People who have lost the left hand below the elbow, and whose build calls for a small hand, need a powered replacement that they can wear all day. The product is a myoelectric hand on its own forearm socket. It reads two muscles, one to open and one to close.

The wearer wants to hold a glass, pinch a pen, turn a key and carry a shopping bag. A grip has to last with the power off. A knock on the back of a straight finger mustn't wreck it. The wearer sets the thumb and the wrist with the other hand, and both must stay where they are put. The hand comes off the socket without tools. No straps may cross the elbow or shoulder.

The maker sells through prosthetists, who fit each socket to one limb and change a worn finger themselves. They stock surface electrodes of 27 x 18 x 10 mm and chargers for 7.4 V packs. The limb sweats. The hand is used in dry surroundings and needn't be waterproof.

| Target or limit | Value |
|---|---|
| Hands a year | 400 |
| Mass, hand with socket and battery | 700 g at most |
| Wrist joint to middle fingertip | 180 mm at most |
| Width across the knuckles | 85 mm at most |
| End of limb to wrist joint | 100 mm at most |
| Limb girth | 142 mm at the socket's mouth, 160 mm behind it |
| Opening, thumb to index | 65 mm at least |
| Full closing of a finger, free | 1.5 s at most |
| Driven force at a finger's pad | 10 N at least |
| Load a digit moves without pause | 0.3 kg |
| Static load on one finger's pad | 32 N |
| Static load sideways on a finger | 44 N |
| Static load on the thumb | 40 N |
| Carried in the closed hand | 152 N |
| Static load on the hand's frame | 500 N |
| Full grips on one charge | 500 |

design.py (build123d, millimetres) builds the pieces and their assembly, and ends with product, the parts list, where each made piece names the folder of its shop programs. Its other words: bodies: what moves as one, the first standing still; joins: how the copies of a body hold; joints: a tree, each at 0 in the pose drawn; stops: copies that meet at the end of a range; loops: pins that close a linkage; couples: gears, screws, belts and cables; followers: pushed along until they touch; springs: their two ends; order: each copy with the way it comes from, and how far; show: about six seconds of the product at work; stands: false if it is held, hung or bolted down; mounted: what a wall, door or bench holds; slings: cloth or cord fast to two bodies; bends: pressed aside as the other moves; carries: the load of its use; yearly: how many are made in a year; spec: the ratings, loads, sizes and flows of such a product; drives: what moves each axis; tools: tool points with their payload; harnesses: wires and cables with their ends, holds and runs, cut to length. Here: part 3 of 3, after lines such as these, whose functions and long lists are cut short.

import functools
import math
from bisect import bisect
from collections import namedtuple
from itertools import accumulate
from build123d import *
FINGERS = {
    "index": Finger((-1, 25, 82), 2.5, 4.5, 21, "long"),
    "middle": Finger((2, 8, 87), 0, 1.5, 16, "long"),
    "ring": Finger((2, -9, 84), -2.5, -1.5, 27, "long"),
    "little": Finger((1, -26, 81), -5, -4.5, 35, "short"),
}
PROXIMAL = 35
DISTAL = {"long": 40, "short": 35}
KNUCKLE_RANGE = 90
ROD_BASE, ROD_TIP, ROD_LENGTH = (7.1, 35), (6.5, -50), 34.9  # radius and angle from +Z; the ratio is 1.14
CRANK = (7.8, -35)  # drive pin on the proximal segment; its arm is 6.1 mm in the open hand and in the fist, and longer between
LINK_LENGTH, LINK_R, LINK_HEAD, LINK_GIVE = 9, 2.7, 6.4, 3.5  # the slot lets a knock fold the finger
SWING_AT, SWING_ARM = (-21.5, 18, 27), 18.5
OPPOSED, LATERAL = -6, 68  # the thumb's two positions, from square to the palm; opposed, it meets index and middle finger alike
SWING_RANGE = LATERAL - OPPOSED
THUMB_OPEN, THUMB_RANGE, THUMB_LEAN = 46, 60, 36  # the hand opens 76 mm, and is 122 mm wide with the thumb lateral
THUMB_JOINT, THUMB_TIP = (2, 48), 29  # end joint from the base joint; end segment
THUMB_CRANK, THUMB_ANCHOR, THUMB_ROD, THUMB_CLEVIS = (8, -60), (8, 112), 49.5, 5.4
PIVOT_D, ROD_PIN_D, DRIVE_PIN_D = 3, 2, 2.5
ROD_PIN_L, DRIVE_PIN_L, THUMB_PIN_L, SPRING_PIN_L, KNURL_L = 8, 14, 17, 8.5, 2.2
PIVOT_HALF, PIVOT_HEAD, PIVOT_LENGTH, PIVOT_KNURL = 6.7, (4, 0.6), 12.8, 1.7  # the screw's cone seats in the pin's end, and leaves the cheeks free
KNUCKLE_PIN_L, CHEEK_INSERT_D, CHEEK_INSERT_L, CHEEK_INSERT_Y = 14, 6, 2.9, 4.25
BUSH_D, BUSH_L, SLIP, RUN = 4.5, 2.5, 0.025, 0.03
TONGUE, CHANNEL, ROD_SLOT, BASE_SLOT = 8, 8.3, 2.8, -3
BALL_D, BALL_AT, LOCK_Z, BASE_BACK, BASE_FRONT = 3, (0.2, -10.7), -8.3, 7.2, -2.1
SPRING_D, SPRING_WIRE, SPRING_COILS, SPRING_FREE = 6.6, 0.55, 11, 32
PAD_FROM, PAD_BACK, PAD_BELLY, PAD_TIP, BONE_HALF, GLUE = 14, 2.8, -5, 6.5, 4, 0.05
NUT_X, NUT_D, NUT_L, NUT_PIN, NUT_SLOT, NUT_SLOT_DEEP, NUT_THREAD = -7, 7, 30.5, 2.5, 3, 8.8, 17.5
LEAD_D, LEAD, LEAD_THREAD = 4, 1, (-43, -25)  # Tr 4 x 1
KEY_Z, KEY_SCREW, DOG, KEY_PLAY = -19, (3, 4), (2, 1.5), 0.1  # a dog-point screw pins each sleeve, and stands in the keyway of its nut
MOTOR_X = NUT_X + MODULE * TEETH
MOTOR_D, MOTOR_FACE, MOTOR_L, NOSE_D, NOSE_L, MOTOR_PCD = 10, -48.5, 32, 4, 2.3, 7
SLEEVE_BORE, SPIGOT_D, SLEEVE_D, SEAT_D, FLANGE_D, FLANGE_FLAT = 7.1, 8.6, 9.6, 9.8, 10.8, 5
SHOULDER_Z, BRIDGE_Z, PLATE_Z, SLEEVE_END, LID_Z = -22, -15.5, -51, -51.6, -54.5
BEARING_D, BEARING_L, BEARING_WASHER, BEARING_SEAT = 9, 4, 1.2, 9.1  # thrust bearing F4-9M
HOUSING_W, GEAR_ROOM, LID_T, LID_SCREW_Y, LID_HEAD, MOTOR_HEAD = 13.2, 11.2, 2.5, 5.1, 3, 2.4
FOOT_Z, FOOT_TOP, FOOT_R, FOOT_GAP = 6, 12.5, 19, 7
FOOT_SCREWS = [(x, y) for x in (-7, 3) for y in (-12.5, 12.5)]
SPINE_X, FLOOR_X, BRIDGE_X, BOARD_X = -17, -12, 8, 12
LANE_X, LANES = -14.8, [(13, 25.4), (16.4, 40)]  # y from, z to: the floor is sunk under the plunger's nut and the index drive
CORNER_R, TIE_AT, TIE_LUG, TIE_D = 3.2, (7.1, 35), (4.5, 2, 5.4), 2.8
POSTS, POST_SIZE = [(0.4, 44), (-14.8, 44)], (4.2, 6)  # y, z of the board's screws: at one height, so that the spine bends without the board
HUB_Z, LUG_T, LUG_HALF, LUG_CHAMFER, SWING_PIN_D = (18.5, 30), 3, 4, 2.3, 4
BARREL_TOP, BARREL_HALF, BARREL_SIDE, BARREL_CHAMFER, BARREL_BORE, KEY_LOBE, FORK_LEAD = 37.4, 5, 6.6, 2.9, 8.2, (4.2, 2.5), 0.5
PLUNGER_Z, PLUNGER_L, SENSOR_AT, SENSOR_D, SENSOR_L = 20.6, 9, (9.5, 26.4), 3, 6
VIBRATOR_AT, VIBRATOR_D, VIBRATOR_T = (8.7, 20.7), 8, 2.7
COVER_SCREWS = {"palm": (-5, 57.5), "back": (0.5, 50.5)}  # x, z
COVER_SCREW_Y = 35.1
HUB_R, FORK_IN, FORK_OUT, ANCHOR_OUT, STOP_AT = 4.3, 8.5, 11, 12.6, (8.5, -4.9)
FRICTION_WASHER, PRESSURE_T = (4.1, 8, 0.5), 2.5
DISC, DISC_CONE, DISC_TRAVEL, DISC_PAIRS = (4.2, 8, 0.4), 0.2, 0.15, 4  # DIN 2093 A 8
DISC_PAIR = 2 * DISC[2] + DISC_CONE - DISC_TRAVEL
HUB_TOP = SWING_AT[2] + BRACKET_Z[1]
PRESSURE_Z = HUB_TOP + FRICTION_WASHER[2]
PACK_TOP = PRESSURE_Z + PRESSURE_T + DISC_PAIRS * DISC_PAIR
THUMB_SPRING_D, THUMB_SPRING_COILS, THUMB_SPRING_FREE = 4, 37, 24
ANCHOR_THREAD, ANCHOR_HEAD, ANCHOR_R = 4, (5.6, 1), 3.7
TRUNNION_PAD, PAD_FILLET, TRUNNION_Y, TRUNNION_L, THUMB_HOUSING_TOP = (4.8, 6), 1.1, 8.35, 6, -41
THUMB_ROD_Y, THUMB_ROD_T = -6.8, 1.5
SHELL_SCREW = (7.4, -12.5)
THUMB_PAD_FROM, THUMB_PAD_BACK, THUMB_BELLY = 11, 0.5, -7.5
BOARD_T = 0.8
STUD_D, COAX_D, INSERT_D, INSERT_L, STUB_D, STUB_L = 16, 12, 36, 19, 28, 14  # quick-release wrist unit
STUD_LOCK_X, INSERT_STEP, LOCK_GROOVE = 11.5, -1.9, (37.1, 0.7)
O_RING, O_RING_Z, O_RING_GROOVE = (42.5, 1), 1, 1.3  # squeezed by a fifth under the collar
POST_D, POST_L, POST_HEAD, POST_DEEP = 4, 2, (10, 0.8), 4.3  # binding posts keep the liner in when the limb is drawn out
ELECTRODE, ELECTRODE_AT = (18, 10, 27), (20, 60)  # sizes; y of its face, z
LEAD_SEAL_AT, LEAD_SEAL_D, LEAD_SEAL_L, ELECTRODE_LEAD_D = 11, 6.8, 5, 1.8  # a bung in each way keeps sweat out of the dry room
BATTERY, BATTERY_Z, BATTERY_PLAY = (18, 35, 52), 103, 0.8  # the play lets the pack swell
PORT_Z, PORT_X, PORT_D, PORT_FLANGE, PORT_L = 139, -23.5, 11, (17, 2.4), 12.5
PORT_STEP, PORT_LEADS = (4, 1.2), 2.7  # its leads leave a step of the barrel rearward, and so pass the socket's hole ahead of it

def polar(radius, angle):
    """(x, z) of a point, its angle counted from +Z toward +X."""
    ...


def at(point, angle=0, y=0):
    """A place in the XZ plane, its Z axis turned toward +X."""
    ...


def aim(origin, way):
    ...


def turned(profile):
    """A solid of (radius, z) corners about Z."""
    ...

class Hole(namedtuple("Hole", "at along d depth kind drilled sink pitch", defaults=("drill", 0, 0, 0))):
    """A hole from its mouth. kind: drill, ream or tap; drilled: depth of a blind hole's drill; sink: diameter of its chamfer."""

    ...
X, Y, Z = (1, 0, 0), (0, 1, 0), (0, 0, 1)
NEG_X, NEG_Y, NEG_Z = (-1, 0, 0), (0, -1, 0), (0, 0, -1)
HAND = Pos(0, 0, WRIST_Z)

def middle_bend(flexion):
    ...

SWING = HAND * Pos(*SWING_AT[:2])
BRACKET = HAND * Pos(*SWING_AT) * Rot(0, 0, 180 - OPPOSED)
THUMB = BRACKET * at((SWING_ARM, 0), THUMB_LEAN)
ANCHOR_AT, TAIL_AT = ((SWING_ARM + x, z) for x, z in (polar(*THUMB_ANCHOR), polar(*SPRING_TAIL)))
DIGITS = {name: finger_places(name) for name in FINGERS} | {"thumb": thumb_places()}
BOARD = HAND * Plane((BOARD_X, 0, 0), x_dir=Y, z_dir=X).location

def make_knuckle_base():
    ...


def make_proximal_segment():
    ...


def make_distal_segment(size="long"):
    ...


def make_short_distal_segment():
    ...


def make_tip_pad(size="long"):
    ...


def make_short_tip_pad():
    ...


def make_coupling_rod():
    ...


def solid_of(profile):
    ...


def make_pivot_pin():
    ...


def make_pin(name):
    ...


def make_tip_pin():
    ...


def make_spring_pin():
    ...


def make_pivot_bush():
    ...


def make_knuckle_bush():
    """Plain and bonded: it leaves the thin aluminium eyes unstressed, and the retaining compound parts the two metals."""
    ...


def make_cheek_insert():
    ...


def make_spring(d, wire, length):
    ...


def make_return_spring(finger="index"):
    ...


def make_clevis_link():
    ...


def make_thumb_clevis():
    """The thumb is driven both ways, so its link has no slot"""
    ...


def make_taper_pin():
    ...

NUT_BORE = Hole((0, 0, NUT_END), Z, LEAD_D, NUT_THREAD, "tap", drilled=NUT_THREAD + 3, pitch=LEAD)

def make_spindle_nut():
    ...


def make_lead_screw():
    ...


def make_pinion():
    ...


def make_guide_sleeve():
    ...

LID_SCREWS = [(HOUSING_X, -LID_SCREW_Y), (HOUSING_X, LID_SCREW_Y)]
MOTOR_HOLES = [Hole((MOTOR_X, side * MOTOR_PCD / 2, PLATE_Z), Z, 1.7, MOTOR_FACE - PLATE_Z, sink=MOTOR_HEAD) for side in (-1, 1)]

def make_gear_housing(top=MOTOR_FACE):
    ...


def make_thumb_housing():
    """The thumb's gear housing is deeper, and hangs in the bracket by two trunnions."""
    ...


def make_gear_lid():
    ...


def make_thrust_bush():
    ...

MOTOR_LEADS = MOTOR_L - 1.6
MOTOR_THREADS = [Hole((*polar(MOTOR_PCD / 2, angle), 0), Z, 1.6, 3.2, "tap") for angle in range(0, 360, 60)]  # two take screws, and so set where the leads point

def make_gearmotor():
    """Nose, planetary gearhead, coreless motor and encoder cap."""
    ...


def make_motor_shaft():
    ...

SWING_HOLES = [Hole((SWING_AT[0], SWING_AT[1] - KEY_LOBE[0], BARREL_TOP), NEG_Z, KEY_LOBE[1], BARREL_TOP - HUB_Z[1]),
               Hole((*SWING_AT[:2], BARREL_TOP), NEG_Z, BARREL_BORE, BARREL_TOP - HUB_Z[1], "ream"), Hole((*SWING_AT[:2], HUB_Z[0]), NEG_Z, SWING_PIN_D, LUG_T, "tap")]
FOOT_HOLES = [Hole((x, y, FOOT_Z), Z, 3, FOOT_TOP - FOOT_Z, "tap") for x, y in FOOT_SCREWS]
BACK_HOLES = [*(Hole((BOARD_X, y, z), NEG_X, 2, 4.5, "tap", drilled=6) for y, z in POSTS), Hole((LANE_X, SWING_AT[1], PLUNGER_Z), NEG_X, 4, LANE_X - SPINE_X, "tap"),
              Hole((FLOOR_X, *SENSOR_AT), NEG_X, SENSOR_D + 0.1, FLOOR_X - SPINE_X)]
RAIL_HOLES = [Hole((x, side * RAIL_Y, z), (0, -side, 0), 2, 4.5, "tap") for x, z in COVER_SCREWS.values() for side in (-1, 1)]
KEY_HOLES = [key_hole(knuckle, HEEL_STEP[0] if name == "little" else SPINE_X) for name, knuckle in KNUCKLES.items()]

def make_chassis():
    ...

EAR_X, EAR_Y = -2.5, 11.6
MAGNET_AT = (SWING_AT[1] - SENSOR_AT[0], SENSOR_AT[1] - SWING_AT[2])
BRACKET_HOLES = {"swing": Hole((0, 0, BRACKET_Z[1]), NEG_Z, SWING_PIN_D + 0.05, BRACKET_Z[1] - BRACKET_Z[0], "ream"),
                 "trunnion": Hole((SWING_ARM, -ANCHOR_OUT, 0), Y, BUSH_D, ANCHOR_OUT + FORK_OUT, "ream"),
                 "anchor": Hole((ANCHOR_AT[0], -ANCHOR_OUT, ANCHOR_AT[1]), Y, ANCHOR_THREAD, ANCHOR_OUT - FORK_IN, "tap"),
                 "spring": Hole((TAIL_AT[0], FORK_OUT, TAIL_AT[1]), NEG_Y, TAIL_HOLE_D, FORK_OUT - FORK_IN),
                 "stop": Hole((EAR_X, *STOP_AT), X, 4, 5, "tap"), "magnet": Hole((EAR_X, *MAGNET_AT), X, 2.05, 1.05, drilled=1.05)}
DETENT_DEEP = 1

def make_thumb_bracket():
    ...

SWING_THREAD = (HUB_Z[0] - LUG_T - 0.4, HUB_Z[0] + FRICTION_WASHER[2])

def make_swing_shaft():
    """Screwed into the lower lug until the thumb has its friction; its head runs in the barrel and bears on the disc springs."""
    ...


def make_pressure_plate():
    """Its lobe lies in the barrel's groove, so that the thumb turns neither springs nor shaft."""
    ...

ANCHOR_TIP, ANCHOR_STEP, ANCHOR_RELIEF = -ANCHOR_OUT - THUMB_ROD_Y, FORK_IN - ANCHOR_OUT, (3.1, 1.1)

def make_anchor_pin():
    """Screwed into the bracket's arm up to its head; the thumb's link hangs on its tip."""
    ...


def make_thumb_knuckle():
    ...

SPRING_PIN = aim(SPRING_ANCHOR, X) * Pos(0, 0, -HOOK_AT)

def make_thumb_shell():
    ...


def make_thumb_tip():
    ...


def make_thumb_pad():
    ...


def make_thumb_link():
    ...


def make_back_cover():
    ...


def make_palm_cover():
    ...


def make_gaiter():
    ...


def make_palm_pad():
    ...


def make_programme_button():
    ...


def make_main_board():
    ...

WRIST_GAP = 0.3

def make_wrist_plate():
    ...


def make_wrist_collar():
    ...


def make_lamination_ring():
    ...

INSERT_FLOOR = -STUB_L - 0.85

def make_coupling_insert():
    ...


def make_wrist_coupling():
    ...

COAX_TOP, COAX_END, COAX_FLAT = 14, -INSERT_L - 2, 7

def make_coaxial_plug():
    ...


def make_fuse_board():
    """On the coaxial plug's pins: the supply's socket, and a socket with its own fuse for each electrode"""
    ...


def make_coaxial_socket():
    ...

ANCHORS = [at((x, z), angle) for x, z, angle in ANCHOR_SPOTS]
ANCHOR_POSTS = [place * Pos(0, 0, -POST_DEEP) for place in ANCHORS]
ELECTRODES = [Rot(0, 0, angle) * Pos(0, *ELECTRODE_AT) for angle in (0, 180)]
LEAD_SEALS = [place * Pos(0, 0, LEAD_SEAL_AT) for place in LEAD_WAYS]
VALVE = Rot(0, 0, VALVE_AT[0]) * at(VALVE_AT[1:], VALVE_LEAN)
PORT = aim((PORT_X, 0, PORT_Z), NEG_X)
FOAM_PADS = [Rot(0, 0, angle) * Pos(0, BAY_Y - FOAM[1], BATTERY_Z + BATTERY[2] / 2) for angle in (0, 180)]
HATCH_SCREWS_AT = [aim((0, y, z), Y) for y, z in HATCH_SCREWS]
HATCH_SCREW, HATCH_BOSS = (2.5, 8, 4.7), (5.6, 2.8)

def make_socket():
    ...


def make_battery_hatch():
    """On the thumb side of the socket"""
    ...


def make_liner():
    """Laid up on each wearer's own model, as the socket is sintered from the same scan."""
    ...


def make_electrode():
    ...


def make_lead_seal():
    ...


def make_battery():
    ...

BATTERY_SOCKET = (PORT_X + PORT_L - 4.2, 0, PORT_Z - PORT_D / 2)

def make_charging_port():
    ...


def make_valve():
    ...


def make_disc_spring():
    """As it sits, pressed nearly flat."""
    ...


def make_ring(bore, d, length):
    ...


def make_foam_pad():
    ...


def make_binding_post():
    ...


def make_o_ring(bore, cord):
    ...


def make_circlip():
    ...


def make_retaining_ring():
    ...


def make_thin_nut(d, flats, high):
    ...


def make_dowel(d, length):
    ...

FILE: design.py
def make_screw(d, length, head, torx=False):
    """head: its (radius, z) corners; none for a set screw."""
    top = head[-1][1] if head else 0
    with BuildPart() as screw:
        add(solid_of([(0.38 * d, -length), (d / 2, 0.12 * d - length), *(head or [(d / 2, 0)])]))
        with BuildSketch(Plane.XY.offset(top)):
            if torx:
                Circle(0.43 * d)
                with PolarLocations(0.46 * d, 6):
                    Circle(0.15 * d, mode=Mode.SUBTRACT)
            else:
                RegularPolygon(0.35 * d if head else d / 4, 6, major_radius=False)
        extrude(amount=-0.35 * d if head else -0.6 * d, mode=Mode.SUBTRACT)
    return screw.part


def make_countersunk(d, length, head, torx=False):
    return make_screw(d, length, [(d / 2, (d - head) / 2), (head / 2, 0)], torx)


def make_key_screw():
    (d, length), (dog, reach) = KEY_SCREW, DOG
    with BuildPart() as screw:
        add(make_screw(d, length - reach, None))
        add(solid_of([(dog / 2, -length), (dog / 2, reach - length)]))
    return screw.part


PLUNGER_BALL, PLUNGER_STROKE = 2.5, 0.8


def make_plunger_body():
    with BuildPart() as body:
        add(turned([(0, -PLUNGER_L), (1.7, -PLUNGER_L), (2, 0.3 - PLUNGER_L), (2, -0.3), (1.7, 0), (1.23, 0), (1.23, -0.15), (1.3, -0.15), (1.3, -5.5), (0, -5.5)]))
        with Locations((0, 0, -PLUNGER_L)):
            Box(8, 0.6, 1.4, mode=Mode.SUBTRACT)
    return body.part


def make_ball(d, z=0):
    with BuildPart() as ball:
        with Locations((0, 0, z)):
            Sphere(d / 2)
    return ball.part


# ================================================================ assembly
def each(place, digits=DIGITS):
    return [DIGITS[name][place] for name in digits]


def across(place, point, y, way=Y):
    """A pin's place in a link: it starts at y and runs across."""
    return place * aim((point[0], y, point[1]), way)


THUMB_PLACES = DIGITS["thumb"]
SCREW_AXES = [place * Pos(NUT_X, 0, 0) for place in each("knuckle")]
MOTORS = [place * Pos(MOTOR_X, 0, MOTOR_FACE) for place in each("knuckle")]
PIVOTS = [place * Pos(0, 0, PROXIMAL) for place in each("segment", FINGERS)]
CHEEK_INSERTS = [across(place, (0, 0), side * CHEEK_INSERT_Y, (0, side, 0)) for place in each("segment") for side in (-1, 1)]
KNUCKLE_BUSHES, PIVOT_BUSHES = ([across(place, (0, 0), y) for place in places for y in (-TONGUE / 2, TONGUE / 2 - BUSH_L)] for places in (each("knuckle"), each("distal", FINGERS)))
KNUCKLE_BUSHES += [across(THUMB, (0, 0), y) for y in (-FORK_OUT, FORK_IN)]
ROD_PINS = [across(place, (0, 0), -ROD_PIN_L / 2) for place in each("rod", FINGERS)]
TIP_PINS = [across(place, (0, ROD_LENGTH), ROD_PIN_L / 2, NEG_Y) for place in each("rod", FINGERS)]
KEY_SCREWS = [place * aim((DOG[1] - KEY_SCREW[1] - SPIGOT_D / 2, 0, KEY_Z), NEG_X) for place in SCREW_AXES]
DISCS = [SWING * aim((0, 0, PRESSURE_Z + PRESSURE_T + n * DISC_PAIR), side) * Pos(0, 0, k * DISC[2])
         for n in range(1, DISC_PAIRS, 2) for side, k in ((NEG_Z, 1), (NEG_Z, 0), (Z, 0), (Z, 1))]
# The stop screw bears on the spine with its socket end, which the key reaches while the thumb is lateral
STOP_X = (SWING_AT[0] - SPINE_X - polar(STOP_AT[0] + BRACKET_HOLES["stop"].d / 2, OPPOSED)[0]) / polar(1, OPPOSED)[1]  # run in, it lets the thumb further in; backed out, it sets it on the index alone
CASE_SCREWS = [across(HAND, spot, side * COVER_SCREW_Y, (0, side, 0)) for spot in COVER_SCREWS.values() for side in (-1, 1)]
SHELL_SCREW_AT = THUMB_PLACES["knuckle"] * aim((SHELL_SCREW[0], 0, SHELL_SCREW[1]), X)
PLUNGER = HAND * aim((SPINE_X, SWING_AT[1], PLUNGER_Z), NEG_X)
BALL_BACK = PLUNGER_BALL / 2 * math.sqrt(2) - DETENT_DEEP - (SPINE_X - SWING_AT[0] - HUB_R)
LOCK_X = BALL_AT[0] + BALL_D / 2 * math.sqrt(2) - (LOCK_Z - BALL_AT[1] - 0.38 * 3) + 8  # the set screw's point wedges the ball
LONG = [name for name, finger in FINGERS.items() if finger.size == "long"]

if __name__ == "__main__":
    base, proximal, distal, pad, rod = make_knuckle_base(), make_proximal_segment(), make_distal_segment(), make_tip_pad(), make_coupling_rod()
    pivot, link, taper, nut, lead_screw = make_pivot_pin(), make_clevis_link(), make_taper_pin(), make_spindle_nut(), make_lead_screw()
    pinion, sleeve, housing, lid, motor, shaft = make_pinion(), make_guide_sleeve(), make_gear_housing(), make_gear_lid(), make_gearmotor(), make_motor_shaft()
    shaft_washer, seat_washer = make_ring(LEAD_D, BEARING_D - 0.2, BEARING_L - BEARING_WASHER), make_ring(LEAD_D + 0.2, BEARING_D, BEARING_WASHER)
    bush, drive_pin, tip_pin, thrust_bush = make_pivot_bush(), make_pin("Drive pin"), make_tip_pin(), make_thrust_bush()
    cheek_insert, knuckle_pin, lead_seal = make_cheek_insert(), make_dowel(PIVOT_D, KNUCKLE_PIN_L), make_lead_seal()
    rod_pin, trunnion, post, foam = make_dowel(ROD_PIN_D, ROD_PIN_L), make_dowel(PIVOT_D, TRUNNION_L), make_binding_post(), make_foam_pad()
    pivot_screw, cover_screw = make_countersunk(2, 5, 3.8, torx=True), make_countersunk(2, 6, 3.8, torx=True)
    plate_screw, anchor_screw, hatch_screw = make_countersunk(3, 10, 6.72), make_countersunk(3, 4, 5.7, torx=True), make_countersunk(*HATCH_SCREW, torx=True)
    lid_screw, motor_screw, key_screw = make_countersunk(1.6, 6, LID_HEAD, torx=True), make_countersunk(1.6, 5, MOTOR_HEAD), make_key_screw()
    knuckle_bush, friction_washer, disc = make_knuckle_bush(), make_ring(*FRICTION_WASHER), make_disc_spring()
    board_screw = make_screw(2, 4, [(1, 0), (2, 0), (2, 0.7), (1.2, 1.6)])
    lock_screw, ball, electrode = make_screw(3, 8, None), make_ball(BALL_D), make_electrode()
    index_spring, middle_spring, ring_spring, little_spring = (make_return_spring(name) for name in FINGERS)
    assembly = Compound(children=[
        Location() * make_socket(),  # Socket-1
        Location() * make_liner(),  # Liner-1
        *[place * anchor_screw for place in ANCHORS],  # Liner screw
        *[place * post for place in ANCHOR_POSTS],  # Binding post
        *[place * foam for place in FOAM_PADS],  # Foam pad
        *[place * electrode for place in ELECTRODES],  # Electrode
        *[place * lead_seal for place in LEAD_SEALS],  # Lead seal
        Pos(0, 0, BATTERY_Z) * make_battery(),  # Battery-1
        Location() * make_battery_hatch(),  # Battery hatch-1

        *[place * hatch_screw for place in HATCH_SCREWS_AT],  # Hatch screw
        VALVE * make_valve(),  # Suction valve-1
        PORT * make_charging_port(),  # Charging port-1
        HAND * make_lamination_ring(),  # Lamination ring-1
        HAND * make_coupling_insert(),  # Coupling insert-1
        HAND * make_coaxial_plug(),  # Coaxial plug-1
        HAND * Pos(0, 0, COAX_END) * Rot(180, 0, 0) * make_fuse_board(),  # Fuse board-1
        HAND * Pos(0, 0, INSERT_FLOOR) * make_circlip(),  # Plug circlip-1
        HAND * Pos(0, 0, INSERT_STEP) * make_retaining_ring(),  # Retaining ring-1
        HAND * make_wrist_coupling(),  # Wrist coupling-1
        HAND * make_coaxial_socket(),  # Coaxial socket-1
        HAND * make_wrist_plate(),  # Wrist plate-1
        HAND * make_wrist_collar(),  # Wrist collar-1
        HAND * Pos(0, 0, O_RING_Z + O_RING_GROOVE / 2) * make_o_ring(*O_RING),  # Collar O-ring-1
        HAND * Pos(STUD_LOCK_X, 0, WRIST_GAP + 5) * make_screw(3, 5, None),  # Stud lock screw-1
        *[HAND * aim((x, y, WRIST_GAP + 0.19), NEG_Z) * plate_screw for x, y in FOOT_SCREWS],  # Plate screw
        HAND * make_chassis(),  # Chassis-1
        *[place * sleeve for place in SCREW_AXES],  # Guide sleeve
        *[place * lead_screw for place in SCREW_AXES],  # Lead screw
        *[place * Pos(0, 0, SLEEVE_END) * shaft_washer for place in SCREW_AXES],  # Bearing shaft washer
        *[place * Pos(0, 0, SLEEVE_END + BEARING_L - BEARING_WASHER) * seat_washer for place in SCREW_AXES],  # Bearing seat washer
        *[place * motor for place in MOTORS],  # Gearmotor
        *[place * shaft for place in MOTORS],  # Motor shaft
        *[place * aim(hole.at, NEG_Z) * motor_screw for place in each("knuckle") for hole in MOTOR_HOLES],  # Motor screw
        *[place * Pos(MOTOR_X, 0, 0) * pinion for place in each("knuckle")],  # Pinion
        *[place * housing for place in each("knuckle", FINGERS)],  # Gear housing
        *[place * Pos(0, 0, LID_Z - LID_T) * lid for place in each("knuckle")],  # Gear lid
        *[place * Pos(0, 0, LID_Z) * thrust_bush for place in SCREW_AXES],  # Thrust bush
        *[place * aim((x, y, LID_Z - LID_T), NEG_Z) * lid_screw for place in each("knuckle") for x, y in LID_SCREWS],  # Lid screw
        *[place * nut for place in each("nut")],  # Spindle nut
        *[place * key_screw for place in KEY_SCREWS],  # Key screw
        *[across(place, (0, 0), 0, NEG_Y) * taper for place in each("nut")],  # Taper pin
        *[place * link for place in each("link", FINGERS)],  # Clevis link
        THUMB_PLACES["link"] * make_thumb_clevis(),  # Thumb clevis-1
        *[place * base for place in each("knuckle", FINGERS)],  # Knuckle base
        *[place * at(BALL_AT) * ball for place in each("knuckle", FINGERS)],  # Locking ball
        *[place * aim((LOCK_X, 0, LOCK_Z), X) * lock_screw for place in each("knuckle", FINGERS)],  # Locking screw
        *[place * proximal for place in each("segment", FINGERS)],  # Proximal segment
        *[place * distal for place in each("distal", LONG)],  # Distal segment
        *[place * pad for place in each("distal", LONG)],  # Tip pad
        DIGITS["little"]["distal"] * make_short_distal_segment(),  # Short distal segment-1
        DIGITS["little"]["distal"] * make_short_tip_pad(),  # Short tip pad-1
        *[place * rod for place in each("rod", FINGERS)],  # Coupling rod
        *[across(place, (0, 0), PIVOT_HALF) * pivot for place in PIVOTS],  # Pivot pin
        *[across(place, (0, 0), -PIVOT_HALF, NEG_Y) * pivot_screw for place in PIVOTS],  # Pivot screw
        *[place * bush for place in PIVOT_BUSHES],  # Pivot bush
        *[place * knuckle_bush for place in KNUCKLE_BUSHES],  # Knuckle bush
        *[place * rod_pin for place in ROD_PINS],  # Rod pin
        *[place * tip_pin for place in TIP_PINS],  # Tip pin
        *[place * cheek_insert for place in CHEEK_INSERTS],  # Cheek insert
        *[across(place, (0, 0), -KNUCKLE_PIN_L / 2) * knuckle_pin for place in each("segment")],  # Knuckle pin
        *[across(place, polar(*CRANK), DRIVE_PIN_L / 2, NEG_Y) * drive_pin for place in each("segment", FINGERS)],  # Drive pin
        DIGITS["index"]["spring"] * index_spring,  # Index spring-1
        DIGITS["middle"]["spring"] * middle_spring,  # Middle spring-1
        DIGITS["ring"]["spring"] * ring_spring,  # Ring spring-1
        DIGITS["little"]["spring"] * little_spring,  # Little spring-1
        BRACKET * make_thumb_bracket(),  # Thumb bracket-1
        SWING * make_swing_shaft(),  # Swing shaft-1
        *[SWING * Pos(0, 0, z) * friction_washer for z in (HUB_Z[0], HUB_TOP)],  # Friction washer
        SWING * Pos(0, 0, PRESSURE_Z) * make_pressure_plate(),  # Pressure plate-1
        *[place * disc for place in DISCS],  # Disc spring
        BRACKET * aim((STOP_X, *STOP_AT), NEG_X) * make_screw(4, 5, None),  # Thumb stop screw-1
        BRACKET * aim((EAR_X, *MAGNET_AT), X) * make_dowel(2, 1),  # Thumb magnet-1
        HAND * aim((SPINE_X, *SENSOR_AT), X) * make_dowel(SENSOR_D, SENSOR_L),  # Thumb sensor-1
        HAND * aim((FLOOR_X, *VIBRATOR_AT), X) * make_dowel(VIBRATOR_D, VIBRATOR_T),  # Vibrator-1
        PLUNGER * make_plunger_body(),  # Plunger body-1
        HAND * aim((LANE_X, SWING_AT[1], PLUNGER_Z), X) * make_thin_nut(4, 7, 2),  # Plunger nut-1
        PLUNGER * Pos(0, 0, PLUNGER_BALL / 2 - PLUNGER_STROKE - BALL_BACK) * make_ball(PLUNGER_BALL, PLUNGER_STROKE - PLUNGER_BALL / 2),  # Plunger ball-1
        THUMB_PLACES["knuckle"] * make_thumb_housing(),  # Thumb housing-1
        *[across(THUMB, (0, 0), y) * trunnion for y in (-FORK_OUT, FORK_OUT - TRUNNION_L)],  # Trunnion
        THUMB_PLACES["knuckle"] * make_thumb_knuckle(),  # Thumb knuckle-1
        THUMB * make_thumb_shell(),  # Thumb shell-1
        THUMB_PLACES["segment"] * make_thumb_tip(),  # Thumb tip-1
        THUMB_PLACES["segment"] * make_thumb_pad(),  # Thumb pad-1
        THUMB_PLACES["rod"] * make_thumb_link(),  # Thumb link-1
        across(THUMB_PLACES["rod"], (0, THUMB_ROD), -THUMB_ROD_T - 0.7) * make_pin("Thumb pin"),  # Thumb pin-1
        across(BRACKET, ANCHOR_AT, -ANCHOR_OUT, NEG_Y) * make_anchor_pin(),  # Anchor pin-1
        THUMB_PLACES["spring"] * make_spring(THUMB_SPRING_D, SPRING_WIRE, THUMB_PLACES["spring length"]),  # Thumb spring-1
        THUMB * SPRING_PIN * make_spring_pin(),  # Spring pin-1
        BOARD * make_main_board(),  # Main board-1
        *[BOARD * Pos(y, z, BOARD_T) * board_screw for y, z in POSTS],  # Board screw
        HAND * make_back_cover(),  # Back cover-1
        HAND * make_palm_cover(),  # Palm cover-1
        *[place * cover_screw for place in [*CASE_SCREWS, SHELL_SCREW_AT]],  # Cover screw
        HAND * make_programme_button(),  # Programme button-1
        HAND * make_palm_pad(),  # Palm pad-1
        HAND * make_gaiter(),  # Gaiter-1
    ])


# ================================================================ product
def point(place, *local):
    return [round(v, 4) for v in (place * Pos(*local or (0, 0, 0))).position]


def way(place, local, length=1):
    return [round(v * length, 5) for v in (place * Pos(*local)).position - place.position]


def copies(number, *pieces):
    return [f"{piece}-{number}" for piece in pieces]


def pair(number, piece):
    return [f"{piece}-{2 * number - 1}", f"{piece}-{2 * number}"]


def hinge(name, on, moves, place, axis=NEG_Y, **more):
    return {"name": name, "type": "hinge", "on": on, "moves": moves, "at": point(place), "axis": way(place, axis), **more}


def put(names, place, local, travel, **more):
    return {"put": [names] if isinstance(names, str) else names, "from": way(place, local), "travel": travel, **more}


def made(material, finish, *names, **more):
    return {name: {"folder": name.lower().replace(" ", "_"), "material": material, "finish": finish, **more} for name in names}


def male(d, pitch, z0, z1):
    return {"male": True, "d": d, "pitch": pitch, "from": [0, 0, z0], "to": [0, 0, z1]}


THUMB_BUSHES, FORK_BUSHES = pair(5, "Knuckle bush"), pair(6, "Knuckle bush")
LININGS, THUMB_INSERTS = pair(1, "Friction washer"), pair(5, "Cheek insert")
PACK = ["Pressure plate-1", *(f"Disc spring-{k}" for k in range(1, len(DISCS) + 1))]
bodies = {"socket": ["Socket-1"],
          "hand": copies(1, "Chassis", "Wrist plate", "Wrist collar", "Wrist coupling", "Coaxial socket", "Swing shaft", "Thumb sensor", "Vibrator", "Plunger body", "Plunger nut",
                         "Collar O-ring", "Stud lock screw", "Main board", "Back cover", "Palm cover", "Programme button", "Palm pad", "Gaiter")
          + ["Board screw-1", "Board screw-2", *PACK] + [f"{piece}-{k}" for piece in ("Plate screw", "Cover screw") for k in range(1, 5)],
          "detent": ["Plunger ball-1"],
          "thumb bracket": copies(1, "Thumb bracket", "Thumb stop screw", "Thumb magnet", "Anchor pin") + FORK_BUSHES + LININGS,
          "thumb": copies(1, "Thumb housing", "Thumb knuckle", "Thumb shell", "Thumb spring", "Spring pin", "Trunnion") + ["Trunnion-2", "Cover screw-5"] + THUMB_BUSHES,
          "thumb tip": copies(1, "Thumb tip", "Thumb pad", "Thumb pin") + ["Knuckle pin-5"] + THUMB_INSERTS,
          "thumb rod": ["Thumb link-1"]}
joints = [hinge("wrist", "socket", "hand", HAND, Z, holds_by=["Coupling insert-1", "Wrist coupling-1"]),
          hinge("thumb swing", "hand", "thumb bracket", BRACKET, NEG_Z, range=[0, SWING_RANGE], holds_by=["Pressure plate-1", "Friction washer-2"]),
          {"name": "detent", "type": "slide", "on": "hand", "moves": "detent", "at": point(PLUNGER), "axis": X, "range": [-0.1, 0.5]},
          hinge("thumb", "thumb bracket", "thumb", THUMB, range=[THUMB_LEAN - THUMB_OPEN, THUMB_LEAN - THUMB_OPEN + THUMB_RANGE]),
          hinge("thumb end joint", "thumb", "thumb tip", THUMB_PLACES["segment"]),
          hinge("thumb rod", "thumb bracket", "thumb rod", THUMB_PLACES["rod"] * Pos(0, -THUMB_ROD_T / 2, 0))]
loops = [{"between": ["thumb rod", "thumb tip"], "at": point(THUMB_PLACES["rod"], 0, -THUMB_ROD_T / 2, THUMB_ROD), "axis": Y}]
joins = [["Lamination ring-1", "Socket-1", "glue"], ["Retaining ring-1", "Lamination ring-1", "snap"], ["Plug circlip-1", "Coaxial plug-1", "snap"],
         ["Coaxial socket-1", "Wrist coupling-1", "press"],  # it comes fitted in the coupling, under a lock ring
         ["Collar O-ring-1", "Wrist plate-1", "snap"], ["Wrist collar-1", "Collar O-ring-1", "press"], ["Charging port-1", "Socket-1", "glue"],
         ["Foam pad-1", "Battery hatch-1", "glue"], ["Foam pad-2", "Socket-1", "glue"], ["Fuse board-1", "Coaxial plug-1", "solder"],
         ["Electrode-1", "Liner-1", "snap"], ["Electrode-2", "Liner-1", "snap"], ["Lead seal-1", "Socket-1", "press"], ["Lead seal-2", "Socket-1", "press"], ["Suction valve-1", "Socket-1", "glue"],
         ["Thumb sensor-1", "Chassis-1", "glue"], ["Thumb magnet-1", "Thumb bracket-1", "glue"], ["Thumb pin-1", "Thumb tip-1", "press"], ["Thumb pad-1", "Thumb tip-1", "glue"],
         ["Trunnion-1", "Thumb housing-1", "press"], ["Trunnion-2", "Thumb housing-1", "press"], ["Programme button-1", "Back cover-1", "glue"],
         ["Vibrator-1", "Chassis-1", "glue"], ["Palm pad-1", "Palm cover-1", "glue"],
         ["Gaiter-1", "Palm cover-1", "snap"], ["Spring pin-1", "Thumb shell-1", "press"],
         *([piece, "Thumb bracket-1", "glue"] for piece in FORK_BUSHES + LININGS), *([bush, "Thumb knuckle-1", "glue"] for bush in THUMB_BUSHES)]
stops = [{"joint": "thumb swing", "at": 0, "between": ["Thumb stop screw-1", "Chassis-1"]}, {"joint": "thumb swing", "at": SWING_RANGE, "between": ["Thumb bracket-1", "Chassis-1"]}]
couples, drives, springs, tools, groups, fingers_on = [], [], [], [], [], []

# A motor has 3.5 mN m/A and 3 ohms: 20,200 rpm free, and 3.5 mN m at the limit of 1 A. Gearhead 36:1 (80%), spur pair 1:1 (95%) and screw (37%) make that 9.3 mm/s and 220 N at the nut:
# 1.3 N m or more at a knuckle over its whole range. Under the rated 0.5 N m a motor takes 0.32 A and the nut runs 8.1 mm/s: a finger closes in 1.4 s, and free in 1.2 s.
# The screw locks itself, and bears 600 N under a finger's static 32 N. At its open stop the nut still has 5 mm of thread.
for k, (name, places) in enumerate(DIGITS.items(), 1):
    knuckle = places["knuckle"]
    on, segment, case = ("hand", f"{name} proximal", f"Gear housing-{k}") if name in FINGERS else ("thumb", "thumb tip", "Thumb housing-1")
    lid_screws, motor_screws = pair(k, "Lid screw"), pair(k, "Motor screw")
    bodies[on] += copies(k, "Guide sleeve", "Bearing seat washer", "Gearmotor", "Gear lid", "Thrust bush", "Key screw") + lid_screws + motor_screws
    bodies |= {f"{name} nut": copies(k, "Spindle nut", "Taper pin"), f"{name} link": [f"Clevis link-{k}" if name in FINGERS else "Thumb clevis-1"],
               f"{name} screw": copies(k, "Lead screw", "Bearing shaft washer"), f"{name} motor": copies(k, "Motor shaft", "Pinion")}
    joins += [[f"Guide sleeve-{k}", case, "press"], [*copies(k, "Pinion", "Motor shaft"), "glue"], [*copies(k, "Taper pin", "Spindle nut"), "press"],
              [*copies(k, "Thrust bush", "Gear lid"), "press"]]
    for insert in pair(k, "Cheek insert"):
        joins += [[insert, f"Proximal segment-{k}" if name in FINGERS else "Thumb tip-1", "press"], [f"Knuckle pin-{k}", insert, "press"]]
    joints += [{"name": f"{name} nut", "type": "slide", "on": on, "moves": f"{name} nut", "at": point(knuckle, NUT_X, 0, SHOULDER_Z), "axis": way(knuckle, Z)},
               hinge(f"{name} link", f"{name} nut", f"{name} link", places["nut"]),
               hinge(f"{name} screw", on, f"{name} screw", knuckle * Pos(NUT_X, 0, LID_Z - LID_T / 2), Z),
               hinge(f"{name} motor", on, f"{name} motor", MOTORS[k - 1], Z)]
    loops.append({"between": [f"{name} link", segment], "at": point(places["link"], 0, 0, LINK_LENGTH if name in FINGERS else THUMB_CLEVIS), "axis": way(knuckle, Y)})
    couples += [{"follows": f"{name} screw", "drive": f"{name} nut", "ratio": -360 / LEAD, "between": copies(k, "Lead screw", "Spindle nut")},
                {"follows": f"{name} motor", "drive": f"{name} screw", "ratio": -1, "between": copies(k, "Pinion", "Lead screw")}]
    drives.append({"joint": name, "by": copies(k, "Gearmotor", "Motor shaft"), "rated": 0.5, "peak": 1.3, "speed": 61 if name in FINGERS else 55})
    stops.append({"joint": name, "at": -FINGERS[name].flexion if name in FINGERS else THUMB_LEAN - THUMB_OPEN, "between": copies(k, "Spindle nut", "Key screw")})
    groups.append({"group": f"{name} lid", "steps": [{"put": copies(k, "Gear lid")}, put(f"Thrust bush-{k}", knuckle, Z, 5)]})
    groups.append({"group": f"{name} drive", "steps": [
        {"put": [case]}, put(f"Guide sleeve-{k}", knuckle, NEG_Z, 48), put(copies(k, "Bearing seat washer", "Bearing shaft washer"), knuckle, NEG_Z, 10),
        put(f"Lead screw-{k}", knuckle, NEG_Z, 34), put(copies(k, "Gearmotor", "Motor shaft"), knuckle, Z, 46), put(motor_screws, knuckle, NEG_Z, 10), put(f"Pinion-{k}", knuckle, NEG_Z, 8),
        put(f"@{name} lid", knuckle, NEG_Z, 5), put(lid_screws, knuckle, NEG_Z, 8), put(f"Spindle nut-{k}", knuckle, Z, 28)]})

for k, (name, finger) in enumerate(FINGERS.items(), 1):
    places = DIGITS[name]
    knuckle = places["knuckle"]
    end, pad = copies(k, "Distal segment", "Tip pad") if finger.size == "long" else copies(1, "Short distal segment", "Short tip pad")
    coil, pins, inserts = f"{name.title()} spring-1", copies(k, "Rod pin", "Tip pin"), pair(k, "Cheek insert")
    base_bushes, end_bushes = pair(k, "Knuckle bush"), pair(k, "Pivot bush")
    bodies["hand"] += copies(k, "Gear housing", "Knuckle base", "Locking ball", "Locking screw") + [pins[0]] + base_bushes
    bodies |= {f"{name} proximal": copies(k, "Proximal segment", "Drive pin", "Knuckle pin", "Pivot pin", "Pivot screw") + inserts,
               f"{name} distal": [end, pad, pins[1]] + end_bushes, f"{name} rod": [f"Coupling rod-{k}", coil]}
    joins += [[pad, end, "glue"], [pins[0], f"Knuckle base-{k}", "press"], *([bush, f"Knuckle base-{k}", "glue"] for bush in base_bushes),
              *([piece, end, "press"] for piece in [pins[1], *end_bushes]), *([piece, f"Proximal segment-{k}", "press"] for piece in copies(k, "Pivot pin", "Drive pin"))]
    joints += [hinge(name, "hand", f"{name} proximal", knuckle, range=[-finger.flexion, KNUCKLE_RANGE - finger.flexion]),
               hinge(f"{name} middle joint", f"{name} proximal", f"{name} distal", places["distal"], range=[middle_bend(end) - middle_bend(finger.flexion) for end in (0, KNUCKLE_RANGE)]),
               hinge(f"{name} rod", "hand", f"{name} rod", places["rod"])]
    loops.append({"between": [f"{name} rod", f"{name} distal"], "at": point(places["rod"], 0, 0, ROD_LENGTH), "axis": way(knuckle, Y)})
    springs.append({"copy": coil, "from": [f"{name} proximal", point(places["spring"])], "to": [f"{name} rod", point(places["spring"], 0, 0, places["spring length"])]})
    tools.append({"on": pad, "at": point(places["distal"], -7, 0, DISTAL[finger.size] - 8), "payload_kg": 0.3})
    groups += [{"group": f"{name} end", "steps": [{"put": [end]}, put(end_bushes[0], knuckle, NEG_Y, 8), put(end_bushes[1], knuckle, Y, 8), put(pad, places["distal"], NEG_X, 20)]},
               {"group": f"{name} rod", "steps": [{"put": copies(k, "Coupling rod")}, put(coil, places["rod"], NEG_Z, 28)]},
               {"group": f"{name} segment", "steps": [{"put": copies(k, "Proximal segment")}, put(inserts[0], knuckle, NEG_Y, 5), put(inserts[1], knuckle, Y, 5)]},
               {"group": f"{name} finger", "steps": [
                   {"put": copies(k, "Knuckle base")}, put(base_bushes[0], knuckle, NEG_Y, 6), put(base_bushes[1], knuckle, Y, 6), put(f"@{name} rod", knuckle, Z, 10),
                   put(pins[0], knuckle, Y, 10), put(f"@{name} segment", places["segment"], X, 25), put(f"Knuckle pin-{k}", knuckle, Y, 16), put(f"@{name} end", places["segment"], Z, 15),
                   put(f"Pivot pin-{k}", knuckle, Y, 15), put(f"Pivot screw-{k}", knuckle, NEG_Y, 8), put(pins[1], knuckle, NEG_Y, 12)]}]
    stands_out = (knuckle.inverse() * places["nut"]).position.Z + NUT_PIN - BRIDGE_Z - 0.7
    fingers_on += [put(f"@{name} finger", knuckle, NEG_X, 28),
                   {"put": copies(k, "Locking ball"), "path": [way(knuckle, Z, LOCK_Z - BALL_AT[1]), way(knuckle, NEG_X, 20)]}, put(f"Locking screw-{k}", knuckle, X, 10),
                   put(f"Clevis link-{k}", knuckle, NEG_X, 12), put(f"Drive pin-{k}", knuckle, NEG_Y, 15),
                   {"put": [f"@{name} drive"], "path": [way(knuckle, NEG_Z, stands_out), way(knuckle, X, 30)]},
                   put(f"Key screw-{k}", knuckle, NEG_X, 12), {"put": copies(k, "Taper pin"), "path": [way(knuckle, NEG_Y, 7.5), way(knuckle, NEG_X, 15)]}]

springs.append({"copy": "Thumb spring-1", "from": ["thumb bracket", point(THUMB_PLACES["spring"])], "to": ["thumb", point(THUMB_PLACES["spring"], 0, 0, THUMB_PLACES["spring length"])]})
# The payload is what a digit moves without pause; the greater loads of "spec" and "carries" rest on the locked screws.
tools.append({"on": "Thumb pad-1", "at": point(THUMB_PLACES["segment"], -10.6, 0, THUMB_TIP - 8), "payload_kg": 0.3})

JOINT = THUMB_PLACES["knuckle"]
order = [
    *groups,
    {"group": "thumb shell", "steps": [{"put": ["Thumb shell-1"]}, put("Thumb spring-1", THUMB_PLACES["spring"], NEG_Z, 30), put("Spring pin-1", JOINT, X, 12)]},
    {"group": "thumb tip", "steps": [{"put": ["Thumb tip-1"]}, put(THUMB_INSERTS[0], JOINT, NEG_Y, 6), put(THUMB_INSERTS[1], JOINT, Y, 6), put("Thumb pad-1", THUMB_PLACES["segment"], NEG_X, 20)]},
    {"group": "thumb", "steps": [
        {"put": ["@thumb drive"]}, put("Thumb knuckle-1", JOINT, Z, 25), put("Key screw-5", JOINT, NEG_X, 8),
        put(THUMB_BUSHES[0], JOINT, NEG_Y, 6), put(THUMB_BUSHES[1], JOINT, Y, 6), put("Thumb clevis-1", JOINT, Z, 10),
        put("Taper pin-5", JOINT, NEG_Y, 10), put("@thumb shell", JOINT, Z, 50), put("Cover screw-5", JOINT, X, 10), put("Thumb link-1", THUMB_PLACES["rod"], NEG_Z, 55),
        put("@thumb tip", JOINT, Z, 15), put("Knuckle pin-5", JOINT, Y, 17),
        put("Thumb pin-1", JOINT, Y, 19), put("Thumb bracket-1", BRACKET, NEG_Z, 20), put(FORK_BUSHES[0], JOINT, NEG_Y, 6), put(FORK_BUSHES[1], JOINT, Y, 5),
        put(["Trunnion-1", "Anchor pin-1"], JOINT, NEG_Y, 8), put("Trunnion-2", JOINT, Y, 8), put(["Thumb stop screw-1", "Thumb magnet-1"], BRACKET, NEG_X, 8),
        put(LININGS[0], HAND, NEG_Z, 5), put(LININGS[1], HAND, Z, 5)]},
    {"group": "hand", "steps": [
        {"put": ["Chassis-1"]},
        *fingers_on, put("Thumb sensor-1", HAND, NEG_X, 8), put("Vibrator-1", HAND, X, 30),
        put("Wrist plate-1", HAND, NEG_Z, 10), put([f"Plate screw-{k}" for k in range(1, 5)], HAND, NEG_Z, 12),
        put("Wrist coupling-1", HAND, NEG_Z, 10), put("Stud lock screw-1", HAND, Z, 10), put("Coaxial socket-1", HAND, NEG_Z, 30),
        put("Palm cover-1", HAND, NEG_X, 30), put("Cover screw-1", HAND, NEG_Y, 8), put("Cover screw-2", HAND, Y, 8),
        put("@thumb", HAND, NEG_X, 20), *({"put": [piece], "path": [[0, 0, 12], [0, 25, 0]]} for piece in PACK),
        {"put": ["Swing shaft-1"], "path": [[0, 0, PACK_TOP - SWING_THREAD[0] + 0.2], [-2, 0, 0], [0, 0, BARREL_TOP - PACK_TOP], [0, 25, 0]]},
        put(["Plunger body-1", "Plunger ball-1"], HAND, X, 30), put("Plunger nut-1", HAND, X, 30),
        {"put": ["Gaiter-1"], "in_place": "threaded"},  # stretched and pulled over the thumb
        put("Palm pad-1", HAND, NEG_X, 10), put("Main board-1", HAND, X, 10), put(["Board screw-1", "Board screw-2"], HAND, X, 8),
        put("Back cover-1", HAND, X, 35), put("Cover screw-3", HAND, NEG_Y, 8), put("Cover screw-4", HAND, Y, 8), put("Programme button-1", HAND, X, 6),
        put("Collar O-ring-1", HAND, NEG_Z, 20), put("Wrist collar-1", HAND, NEG_Z, 28)]},
    {"group": "coupling", "steps": [{"put": ["Coupling insert-1"]}, put("Coaxial plug-1", HAND, NEG_Z, 22), put("Plug circlip-1", HAND, Z, 18), put("Fuse board-1", HAND, NEG_Z, 5)]},
    {"group": "hatch", "steps": [{"put": ["Battery hatch-1"]}, put("Foam pad-1", HAND, NEG_Y, 10)]},
    {"put": ["Socket-1"]}, put("Lamination ring-1", HAND, Z, 20), put("Liner-1", HAND, NEG_Z, 105),
    *({"put": [f"Lead seal-{k}"], "path": [way(seal, NEG_Z, 8), way(place, (0, -1, -6)), way(place, NEG_Y, 20), [0, 0, -78]]} for k, (seal, place) in enumerate(zip(LEAD_SEALS, ELECTRODES), 1)),
    *({"put": [f"Electrode-{k}"], "path": [way(place, NEG_Y, 14), [0, 0, -78]]} for k, place in enumerate(ELECTRODES, 1)),
    {"put": ["Suction valve-1"], "path": [way(VALVE, NEG_Z, 20), [0, 0, -92]]},
    put("Charging port-1", HAND, NEG_X, 16), put("@coupling", HAND, Z, 30), put("Retaining ring-1", HAND, Z, 5),
    put("Foam pad-2", HAND, Y, 55), put("Battery-1", HAND, Y, 52), put("@hatch", HAND, Y, 20), put(["Hatch screw-1", "Hatch screw-2"], HAND, Y, 10),
    *({"put": [f"Binding post-{k}"], "path": [way(place, NEG_Z, 8), [0, 0, -40]]} for k, place in enumerate(ANCHORS, 1)),
    *(put(f"Liner screw-{k}", place, Z, 8) for k, place in enumerate(ANCHORS, 1)),
    put("@hand", HAND, Z, 25)]


def spots(*local):
    return [point(HAND, *spot) for spot in local]


def terminal(on, place, spot, out, row, by="lead", **more):
    return {"on": on, "by": by, "at": point(place, *spot), "out": way(place, out), "row": way(place, row), **more}


def to_board(name, ref, unit, run, wires, size, **more):
    """A unit's own leads, with a plug for the main board."""
    plug = {"board": "Main board-1", "ref": ref, "after": "Board screw-1", "keyed": "reaches its own socket only"}
    return {"name": name, "after": "Board screw-1", "ends": {"unit": unit, "board": plug}, "runs": [["unit", *run, "board"]],
            "wires": [[net, f"unit.{pin}", f"board.{pin}", f"{size} {colour}", amps] for pin, (net, colour, amps) in enumerate(wires, 1)], **more}


# Rails: VBAT, 7.4 V and 4 A at most, from the battery through the port's switch, the fuse board and the coaxial connector to J6; +3V3, 0.25 A, from regulator U2;
# VEMG_1 and VEMG_2, 7.4 V for the electrodes, each through a resettable fuse of 0.1 A on the fuse board.
# Motors, 0.32 A each at the rated load, which their drivers limit to 1 A: index J1 and middle J2 (U3), ring J3 and thumb J5 (U4), little J4 (U5); vibrator J8 (Q1).
# All five gripping take 2.5 A, 3.6 A rms; the controller reads their shunts, staggers their starts and keeps the sum under 4 A.
# Inputs of controller U1: the encoders in the motors' leads, the thumb sensor on J7, the electrodes on J6, the battery's voltage. The port's button cuts all drives.
MOTOR_RUNS = {"index": [23, *spots((10.5, 17, 63))], "middle": [21], "ring": [14], "little": [11],
              "thumb": [15, "tape", 52, point(THUMB, 0, 7.4, 9), *spots((-37, 8, 34), (-29, 10.5, 42), (-23, 9, 46)), "tie", 57, *spots((-17, 2.4, 27), (-10, 1, 23.5), (-3, -8, 18), (7, -14, 16.5))]}
THUMB_HOLDS = {"after": "Spindle nut-5",
               "holds": {"tape": {"by": "tape", "on": "Gearmotor-5", "at": point(THUMB, 1.6, 5.3, 17), "along": way(THUMB, NEG_Z)},
                         "tie": {"tie": "Chassis-1", "at": point(HAND, SPINE_X - TIE_LUG[0] + 1, TIE_AT[0] - 2.3, TIE_AT[1]), "along": NEG_Z, "after": "Swing shaft-1"}}}
harnesses = []
for k, (name, run) in enumerate(MOTOR_RUNS.items(), 1):
    net, side = name.upper(), MOTORS[k - 1] * Rot(0, 0, 120 if name == "thumb" else 0)
    harnesses.append(to_board(f"{name.title()} motor", f"J{k}", terminal(f"Gearmotor-{k}", side, (MOTOR_D / 2 - 0.3, 0, MOTOR_LEADS), (0.8, 0, -0.6), NEG_Y, pitch=0.75), run,
                              [(f"{net}_M1", "red", 0.32), (f"{net}_M2", "black", 0.32), ("GND", "green", 0.01), ("+3V3", "orange", 0.01), (f"{net}_A", "yellow", 0.01), (f"{net}_B", "white", 0.01)],
                              "AWG32 silicone", **THUMB_HOLDS if name == "thumb" else {}))
harnesses += [
    to_board("Wrist", "J6", terminal("Coaxial socket-1", HAND, (0, 0, FOOT_Z + 4), X, NEG_Y, pitch=1), [15],
             [("EMG_OPEN", "yellow", 0.01), ("EMG_CLOSE", "white", 0.01), *[("GND", "black", 2)] * 2, *[("VBAT", "red", 2)] * 2], "AWG24 PTFE"),
    to_board("Thumb sensor", "J7", terminal("Thumb sensor-1", HAND, (SPINE_X + SENSOR_L, *SENSOR_AT), X, NEG_Z, pitch=0.75), [30, *spots((5, 19, 23))],
             [("+3V3", "red", 0.01), ("GND", "black", 0.01), ("OPPOSED", "white", 0.01)], "AWG32 silicone"),
    to_board("Vibrator", "J8", terminal("Vibrator-1", HAND, (FLOOR_X + VIBRATOR_T, VIBRATOR_AT[0], VIBRATOR_AT[1] - 2), X, NEG_Z, pitch=0.75), [28, *spots((5, 18, 16.5))],
             [("+3V3", "red", 0.08), ("VIB_LOW", "blue", 0.08)], "AWG32 silicone"),
    {"name": "Battery", "after": "Foam pad-2",  # plugged in before the pack is slid into its box
     "ends": {"cell": terminal("Battery-1", Pos(0, 0, BATTERY_Z), (-BATTERY[0] / 2, 10, 30), (-0.6, 0, -0.8), Y, pitch=2),
              "port": terminal("Charging port-1", Location(), BATTERY_SOCKET, NEG_Z, Y, "Nano-Fit 3")},
     "runs": [["cell", 56, [-13, 13, 116], [-15, 5, 108], [-15, -2, 115], "port"]],
     "wires": [["CELL", "cell.1", "port.1", "AWG22 silicone red", 4], ["NTC", "cell.2", "port.2", "AWG26 silicone yellow", 0.01], ["GND", "cell.3", "port.3", "AWG22 silicone black", 4]]},
    {"name": "Supply", "after": "Charging port-1",
     "ends": {"port": terminal("Charging port-1", Pos(PORT_X, 0, PORT_Z), (PORT_STEP[0], 0, PORT_LEADS), X, Y, pitch=1.5), "wrist": {"board": "Fuse board-1", "ref": "J2"}},
     "runs": [["port", 60, [-14.5, 0, 146], [-16, 7, 153], [-15, -7, 159], "wrist"]],
     "wires": [[net, f"port.{pin}", f"wrist.{pin}", f"AWG24 silicone {colour}", 2] for pin, (net, colour) in enumerate([("VBAT", "red")] * 2 + [("GND", "black")] * 2, 1)]},
    *({"name": f"Electrode {k}", "after": f"Electrode-{k}",
       "ends": {"skin": terminal(f"Electrode-{k}", place, (0.2, 6.9, ELECTRODE[2] / 2), way(place.inverse() * seal, Z), X, "mould"),
                "wrist": {"board": "Fuse board-1", "ref": f"J{k + 2}", "keyed": "numbered", "fitted_in_place": True}},
       "holds": {"seal": {"by": f"Lead seal-{k}", "at": point(seal, 0, 0, LEAD_SEAL_L / 2), "along": way(seal, Z)}},
       "runs": [["skin", 10.8, "seal", 123, [8, 25 * side, 90], [16, 17 * side, 102], [21, 4 * side, 122], [16, 11 * side, 148], "wrist"]],
       "cables": [{"kind": "3x0.05 silicone cable", "d": ELECTRODE_LEAD_D, "from": "skin", "to": "wrist",
                   "cores": [[net, str(pin), str(pin), colour, 0.01] for pin, (net, colour) in enumerate(((f"VEMG_{k}", "red"), (signal, "white"), ("GND", "black")), 1)]}]}
      for k, (place, seal, side, signal) in enumerate(zip(ELECTRODES, LEAD_SEALS, (1, -1), ("EMG_OPEN", "EMG_CLOSE")), 1))]

ALLOY, GLOSS, RUBBER = "aluminium 7075-T6", "#0b0d0e gloss paint", "#232829 rubber"
WRIST_UNIT = "quick-release prosthetic wrist unit, ball lock, 24-tooth ratchet brake"
COAX = "prosthetic coaxial slip ring connector, 4 poles, 12 V 5 A"
GEARMOTOR = "coreless DC gear motor 10 mm, 7.4 V, 3.5 mNm/A, 2.5 A stall, planetary gearbox 36:1, 560 rpm, Hall encoder"
BEARING = "miniature thrust ball bearing F4-9M 4 x 9 x 4"
PLUNGER_NAME = "ball plunger M4 x 9, slot, steel, heavy spring, 12 to 22 N"
STAINLESS = {"material": "stainless steel 304", "finish": "stainless steel"}
pieces = {
    **made("PA12", "#141c1e paint", "Socket", "Battery hatch"), **made("silicone", "#4d5551 rubber", "Liner"),
    **made("PA12", GLOSS, "Back cover", "Palm cover", "Thumb shell"),
    **made("PA6-GF30", GLOSS, "Proximal segment", "Distal segment", "Short distal segment", "Thumb tip"), **made("PA6-GF30", "#3a3835 plastic", "Coupling rod"),

    **made("rubber", RUBBER, "Tip pad", "Short tip pad", "Thumb pad", "Palm pad", "Programme button"), **made("rubber CR", "#101416 rubber", "Gaiter"),
    **made("acetal (POM)", "#141c1e plastic", "Wrist collar"), **made("FR4", "green plastic", "Main board", "Fuse board"),
    **made(ALLOY, "aluminium", "Knuckle base", "Guide sleeve", "Gear housing", "Thumb housing", "Thumb knuckle", "Wrist plate", "Lamination ring"),
    **made("stainless steel 304", "stainless steel", "Thumb link", "Pressure plate"),
    **made("alloy steel 42CrMo4", "nickel", "Pivot pin", "Taper pin", "Tip pin", "Gear lid"), **made("stainless steel 420", "stainless steel", "Drive pin", "Thumb pin"),
    **made("alloy steel 42CrMo4", "nickel", "Anchor pin", threads=[male(ANCHOR_THREAD, 0.7, ANCHOR_STEP, -ANCHOR_RELIEF[1])]),
    **made("alloy steel 42CrMo4", "nickel", "Swing shaft", threads=[male(SWING_PIN_D, 0.7, *SWING_THREAD)]),
    **made(ALLOY, "aluminium", "Chassis", threads=[hole.thread() for hole in [SWING_HOLES[-1], *FOOT_HOLES, *BACK_HOLES[:3], *RAIL_HOLES, *KEY_HOLES]]),
    **made(ALLOY, "aluminium", "Thumb bracket", threads=[BRACKET_HOLES[name].thread() for name in ("anchor", "stop")]),
    **made("stainless steel 303", "stainless steel", "Spring pin", "Cheek insert"),
    **made("stainless steel 303", "stainless steel", "Lead screw", threads=[male(LEAD_D, LEAD, *LEAD_THREAD)]),
    **made("phosphor bronze", "nickel", "Spindle nut", threads=[NUT_BORE.thread()]), **made("phosphor bronze", "bronze", "Clevis link", "Thumb clevis", "Pivot bush", "Knuckle bush", "Thrust bush"),
    **made("brass C360", "brass", "Pinion"),
    **made("stainless steel 304", "stainless steel", *(f"{name.title()} spring" for name in DIGITS)),
    "Gearmotor": {"bought": GEARMOTOR, "material": "steel", "finish": "nickel", "grams": 14.5, "threads": [hole.thread() for hole in MOTOR_THREADS]},
    "Motor shaft": {"bought": GEARMOTOR, "material": "steel", "finish": "steel", "grams": 0.2},
    "Bearing shaft washer": {"bought": BEARING, "material": "steel", "finish": "steel", "grams": 0.8},  # with the balls and their cage
    "Bearing seat washer": {"bought": BEARING, "material": "steel", "finish": "steel", "grams": 0.4},
    "Rod pin": {"bought": "ISO2338 2x8"}, "Trunnion": {"bought": "ISO2338 3x6"},
    "Knuckle pin": {"bought": "hardened dowel pin ISO 8734 3 x 14, C1", "material": "stainless steel 420", "finish": "stainless steel"},
    "Lead seal": {"bought": "silicone cable bung for a 6 mm bore and a 1.8 mm cable", "material": "silicone", "finish": "grey rubber"},
    "Disc spring": {"bought": "disc spring DIN 2093 A, 8 x 4.2 x 0.4, 210 N", "material": "spring steel 51CrV4", "finish": "phosphated, dark grey", "grams": 0.11, "flexible": True},
    "Friction washer": {"bought": "friction washer 4.1 x 8 x 0.5, cotton phenolic, dry friction 0.3", "material": "phenolic laminate", "finish": "brown plastic"},
    "Key screw": {"bought": "dog-point set screw M3 x 4, dog 2 x 1.5, 45H", "material": "hardened steel", "finish": "blackened steel", "threads": [male(KEY_SCREW[0], 0.5, DOG[1] - KEY_SCREW[1], 0)]},
    "Suction valve": {"bought": "one-way expulsion valve for a suction socket, 7 mm, with release button", "material": "plastic", "finish": "black plastic", "grams": 0.6},
    "Plunger nut": {"bought": "ISO4035 M4"}, "Stud lock screw": {"bought": "ISO4026 M3x5"}, "Collar O-ring": {"bought": "ORING 42.5x1"},
    "Plug circlip": {"bought": "shaft circlip DIN 471 12 x 1, groove 11.5 x 1.1", "material": "spring steel", "finish": "blackened spring steel", "grams": 0.5},
    "Retaining ring": {"bought": "flat-wire snap ring for a bore of 36, groove 37.1 x 0.7", "material": "spring steel", "finish": "stainless steel", "grams": 0.9, "flexible": True},
    "Foam pad": {"bought": "self-adhesive polyurethane foam pad 40 x 10 x 2", "material": "foam", "finish": "dark grey rubber", "grams": 0.2},
    "Binding post": {"bought": "binding post M3, barrel 4 x 2, slotted head 10", "material": "stainless steel 316", "finish": "stainless steel",
                     "threads": [Hole((0, 0, 0), Z, 3, POST_HEAD[1] + POST_L).thread()]},
    "Thumb stop screw": {"bought": "ISO4026 M4x5"},
    "Locking ball": {"bought": "BALL 3"}, "Locking screw": {"bought": "ISO4026 M3x8"},
    "Plate screw": {"bought": "ISO10642 M3x10"}, "Board screw": {"bought": "ISO7045 M2x4"}, "Thumb magnet": {"bought": "MAGNET 2x1"},
    "Pivot screw": {"bought": "countersunk Torx screw ISO 14581 M2 x 5", **STAINLESS, "threads": [male(2, 0.4, -5, -0.9)]},
    "Cover screw": {"bought": "countersunk Torx screw ISO 14581 M2 x 6", **STAINLESS, "threads": [male(2, 0.4, -6, -0.9)]},
    "Liner screw": {"bought": "countersunk Torx screw ISO 14581 M3 x 4, black", "material": "stainless steel 304", "finish": "blackened steel", "threads": [male(3, 0.5, -4, -1.35)]},
    "Hatch screw": {"bought": "countersunk Torx screw for plastics 2.5 x 8, black", "material": "stainless steel 304", "finish": "blackened steel", "threads": [male(2.5, -1.1, -8, -1.1)]},
    "Motor screw": {"bought": "miniature countersunk screw M1.6 x 5, head 2.4", **STAINLESS, "threads": [male(1.6, 0.35, -5, -0.4)]},
    "Lid screw": {"bought": "countersunk Torx screw M1.6 x 6, head 3, class 10.9", "material": "alloy steel", "finish": "blackened steel", "threads": [male(1.6, 0.35, -6, -0.7)]},
    "Plunger body": {"bought": PLUNGER_NAME, "material": "mild steel", "finish": "blackened steel", "grams": 0.67, "threads": [male(4, 0.7, -PLUNGER_L, 0)]},
    "Plunger ball": {"bought": PLUNGER_NAME, "material": "hardened steel", "finish": "hardened steel", "grams": 0.06},
    "Thumb sensor": {"bought": "Hall switch, potted 3 x 6, 3.3 V, open drain, three leads", "material": "plastic", "finish": "black plastic", "grams": 0.2},
    "Vibrator": {"bought": "coin vibration motor 8 x 2.7, 3.3 V 80 mA, two leads", "material": "steel", "finish": "nickel", "grams": 0.8},
    "Coupling insert": {"bought": WRIST_UNIT, "material": "steel", "finish": "steel", "grams": 38},
    "Wrist coupling": {"bought": WRIST_UNIT, "material": "steel", "finish": "steel", "grams": 45, "threads": [male(STUD_D, 1, WRIST_GAP, FOOT_Z)]},
    "Coaxial plug": {"bought": COAX, "material": "plastic", "finish": "black plastic", "grams": 8},
    "Coaxial socket": {"bought": COAX, "material": "plastic", "finish": "black plastic", "grams": 5},
    "Electrode": {"bought": "myoelectrode for suction sockets, 27 x 18 x 10 with sealing groove, 5 to 19 V, 90 to 450 Hz", "material": "plastic", "finish": "#b8a48c plastic", "grams": 4.4},
    "Battery": {"bought": "lithium polymer battery pack 7.4 V 1300 mAh with protection circuit, 5 A fuse and thermistor", "material": "plastic", "finish": "#24405c plastic", "grams": 68},
    "Charging port": {"bought": "charging port with power switch, 8.4 V 5 A", "material": "plastic", "finish": "#b9c4c2 plastic", "grams": 4},
}


def grip(thumb, *knuckles, swing=0):
    """A pose by the angles from the open hand."""
    return {"thumb swing": swing, "thumb": thumb + THUMB_LEAN - THUMB_OPEN, **{name: angle - finger.flexion for (name, finger), angle in zip(FINGERS.items(), knuckles)}}


product = {
    "name": "Myoelectric prosthetic hand, small, left, on its socket",
    "yearly": 400,
    "pieces": pieces, "bodies": bodies, "joins": joins, "joints": joints, "loops": loops, "couples": couples, "springs": springs,
    "drives": drives, "tools": tools, "order": order, "harnesses": harnesses,
    "followers": [{"joint": "detent", "between": ["Plunger ball-1", "Thumb bracket-1"], "toward": -1}],
    "stops": stops,
    "slings": [["Gaiter-1", "hand", "thumb"]],
    "bends": [["Gaiter-1", piece] for piece in ("Thumb bracket-1", "Anchor pin-1")],  # the whole gaiter stretches and follows the thumb
    "show": [{"move": grip(0, 0, 0, 0, 0), "seconds": 0.7},
             {"move": grip(16, 45.8, 49.5, 82, 82), "seconds": 1.5},  # tripod
             {"move": grip(0, 0, 30, 82, 82), "seconds": 0.8},
             {"move": grip(0, 0, 30, 82, 82, swing=SWING_RANGE) | {"wrist": 80}, "seconds": 0.9},
             {"move": grip(30, 62, 82, 82, 82, swing=SWING_RANGE), "seconds": 1.2},  # key
             {"move": dict.fromkeys(DIGITS, 0) | {"thumb swing": SWING_RANGE}, "seconds": 1.2},
             {"move": {"thumb swing": 0, "wrist": 0}, "seconds": 0.9}],
    "stands": False, "mounted": ["Liner-1"],  # worn on the forearm
    "carries": [{"on": ["Chassis-1"], "newtons": 500}, {"on": [f"Proximal segment-{k}" for k in range(1, 5)], "newtons": 152, "way": X}],
    "spec": {"grams": 700, "volts": 7.4,
             "loads": [{"on": "Distal segment-1", "newtons": 32, "way": way(DIGITS["index"]["distal"], X), "at": point(DIGITS["index"]["distal"], PAD_BELLY, 3, 20)},
                       {"on": "Proximal segment-1", "newtons": 44, "way": NEG_Y, "at": point(DIGITS["index"]["distal"], 0, PIVOT_HALF, -4)},
                       {"on": "Thumb tip-1", "newtons": 40, "way": way(THUMB_PLACES["segment"], X), "at": point(THUMB_PLACES["segment"], THUMB_BELLY, 0, 16)}]},
}
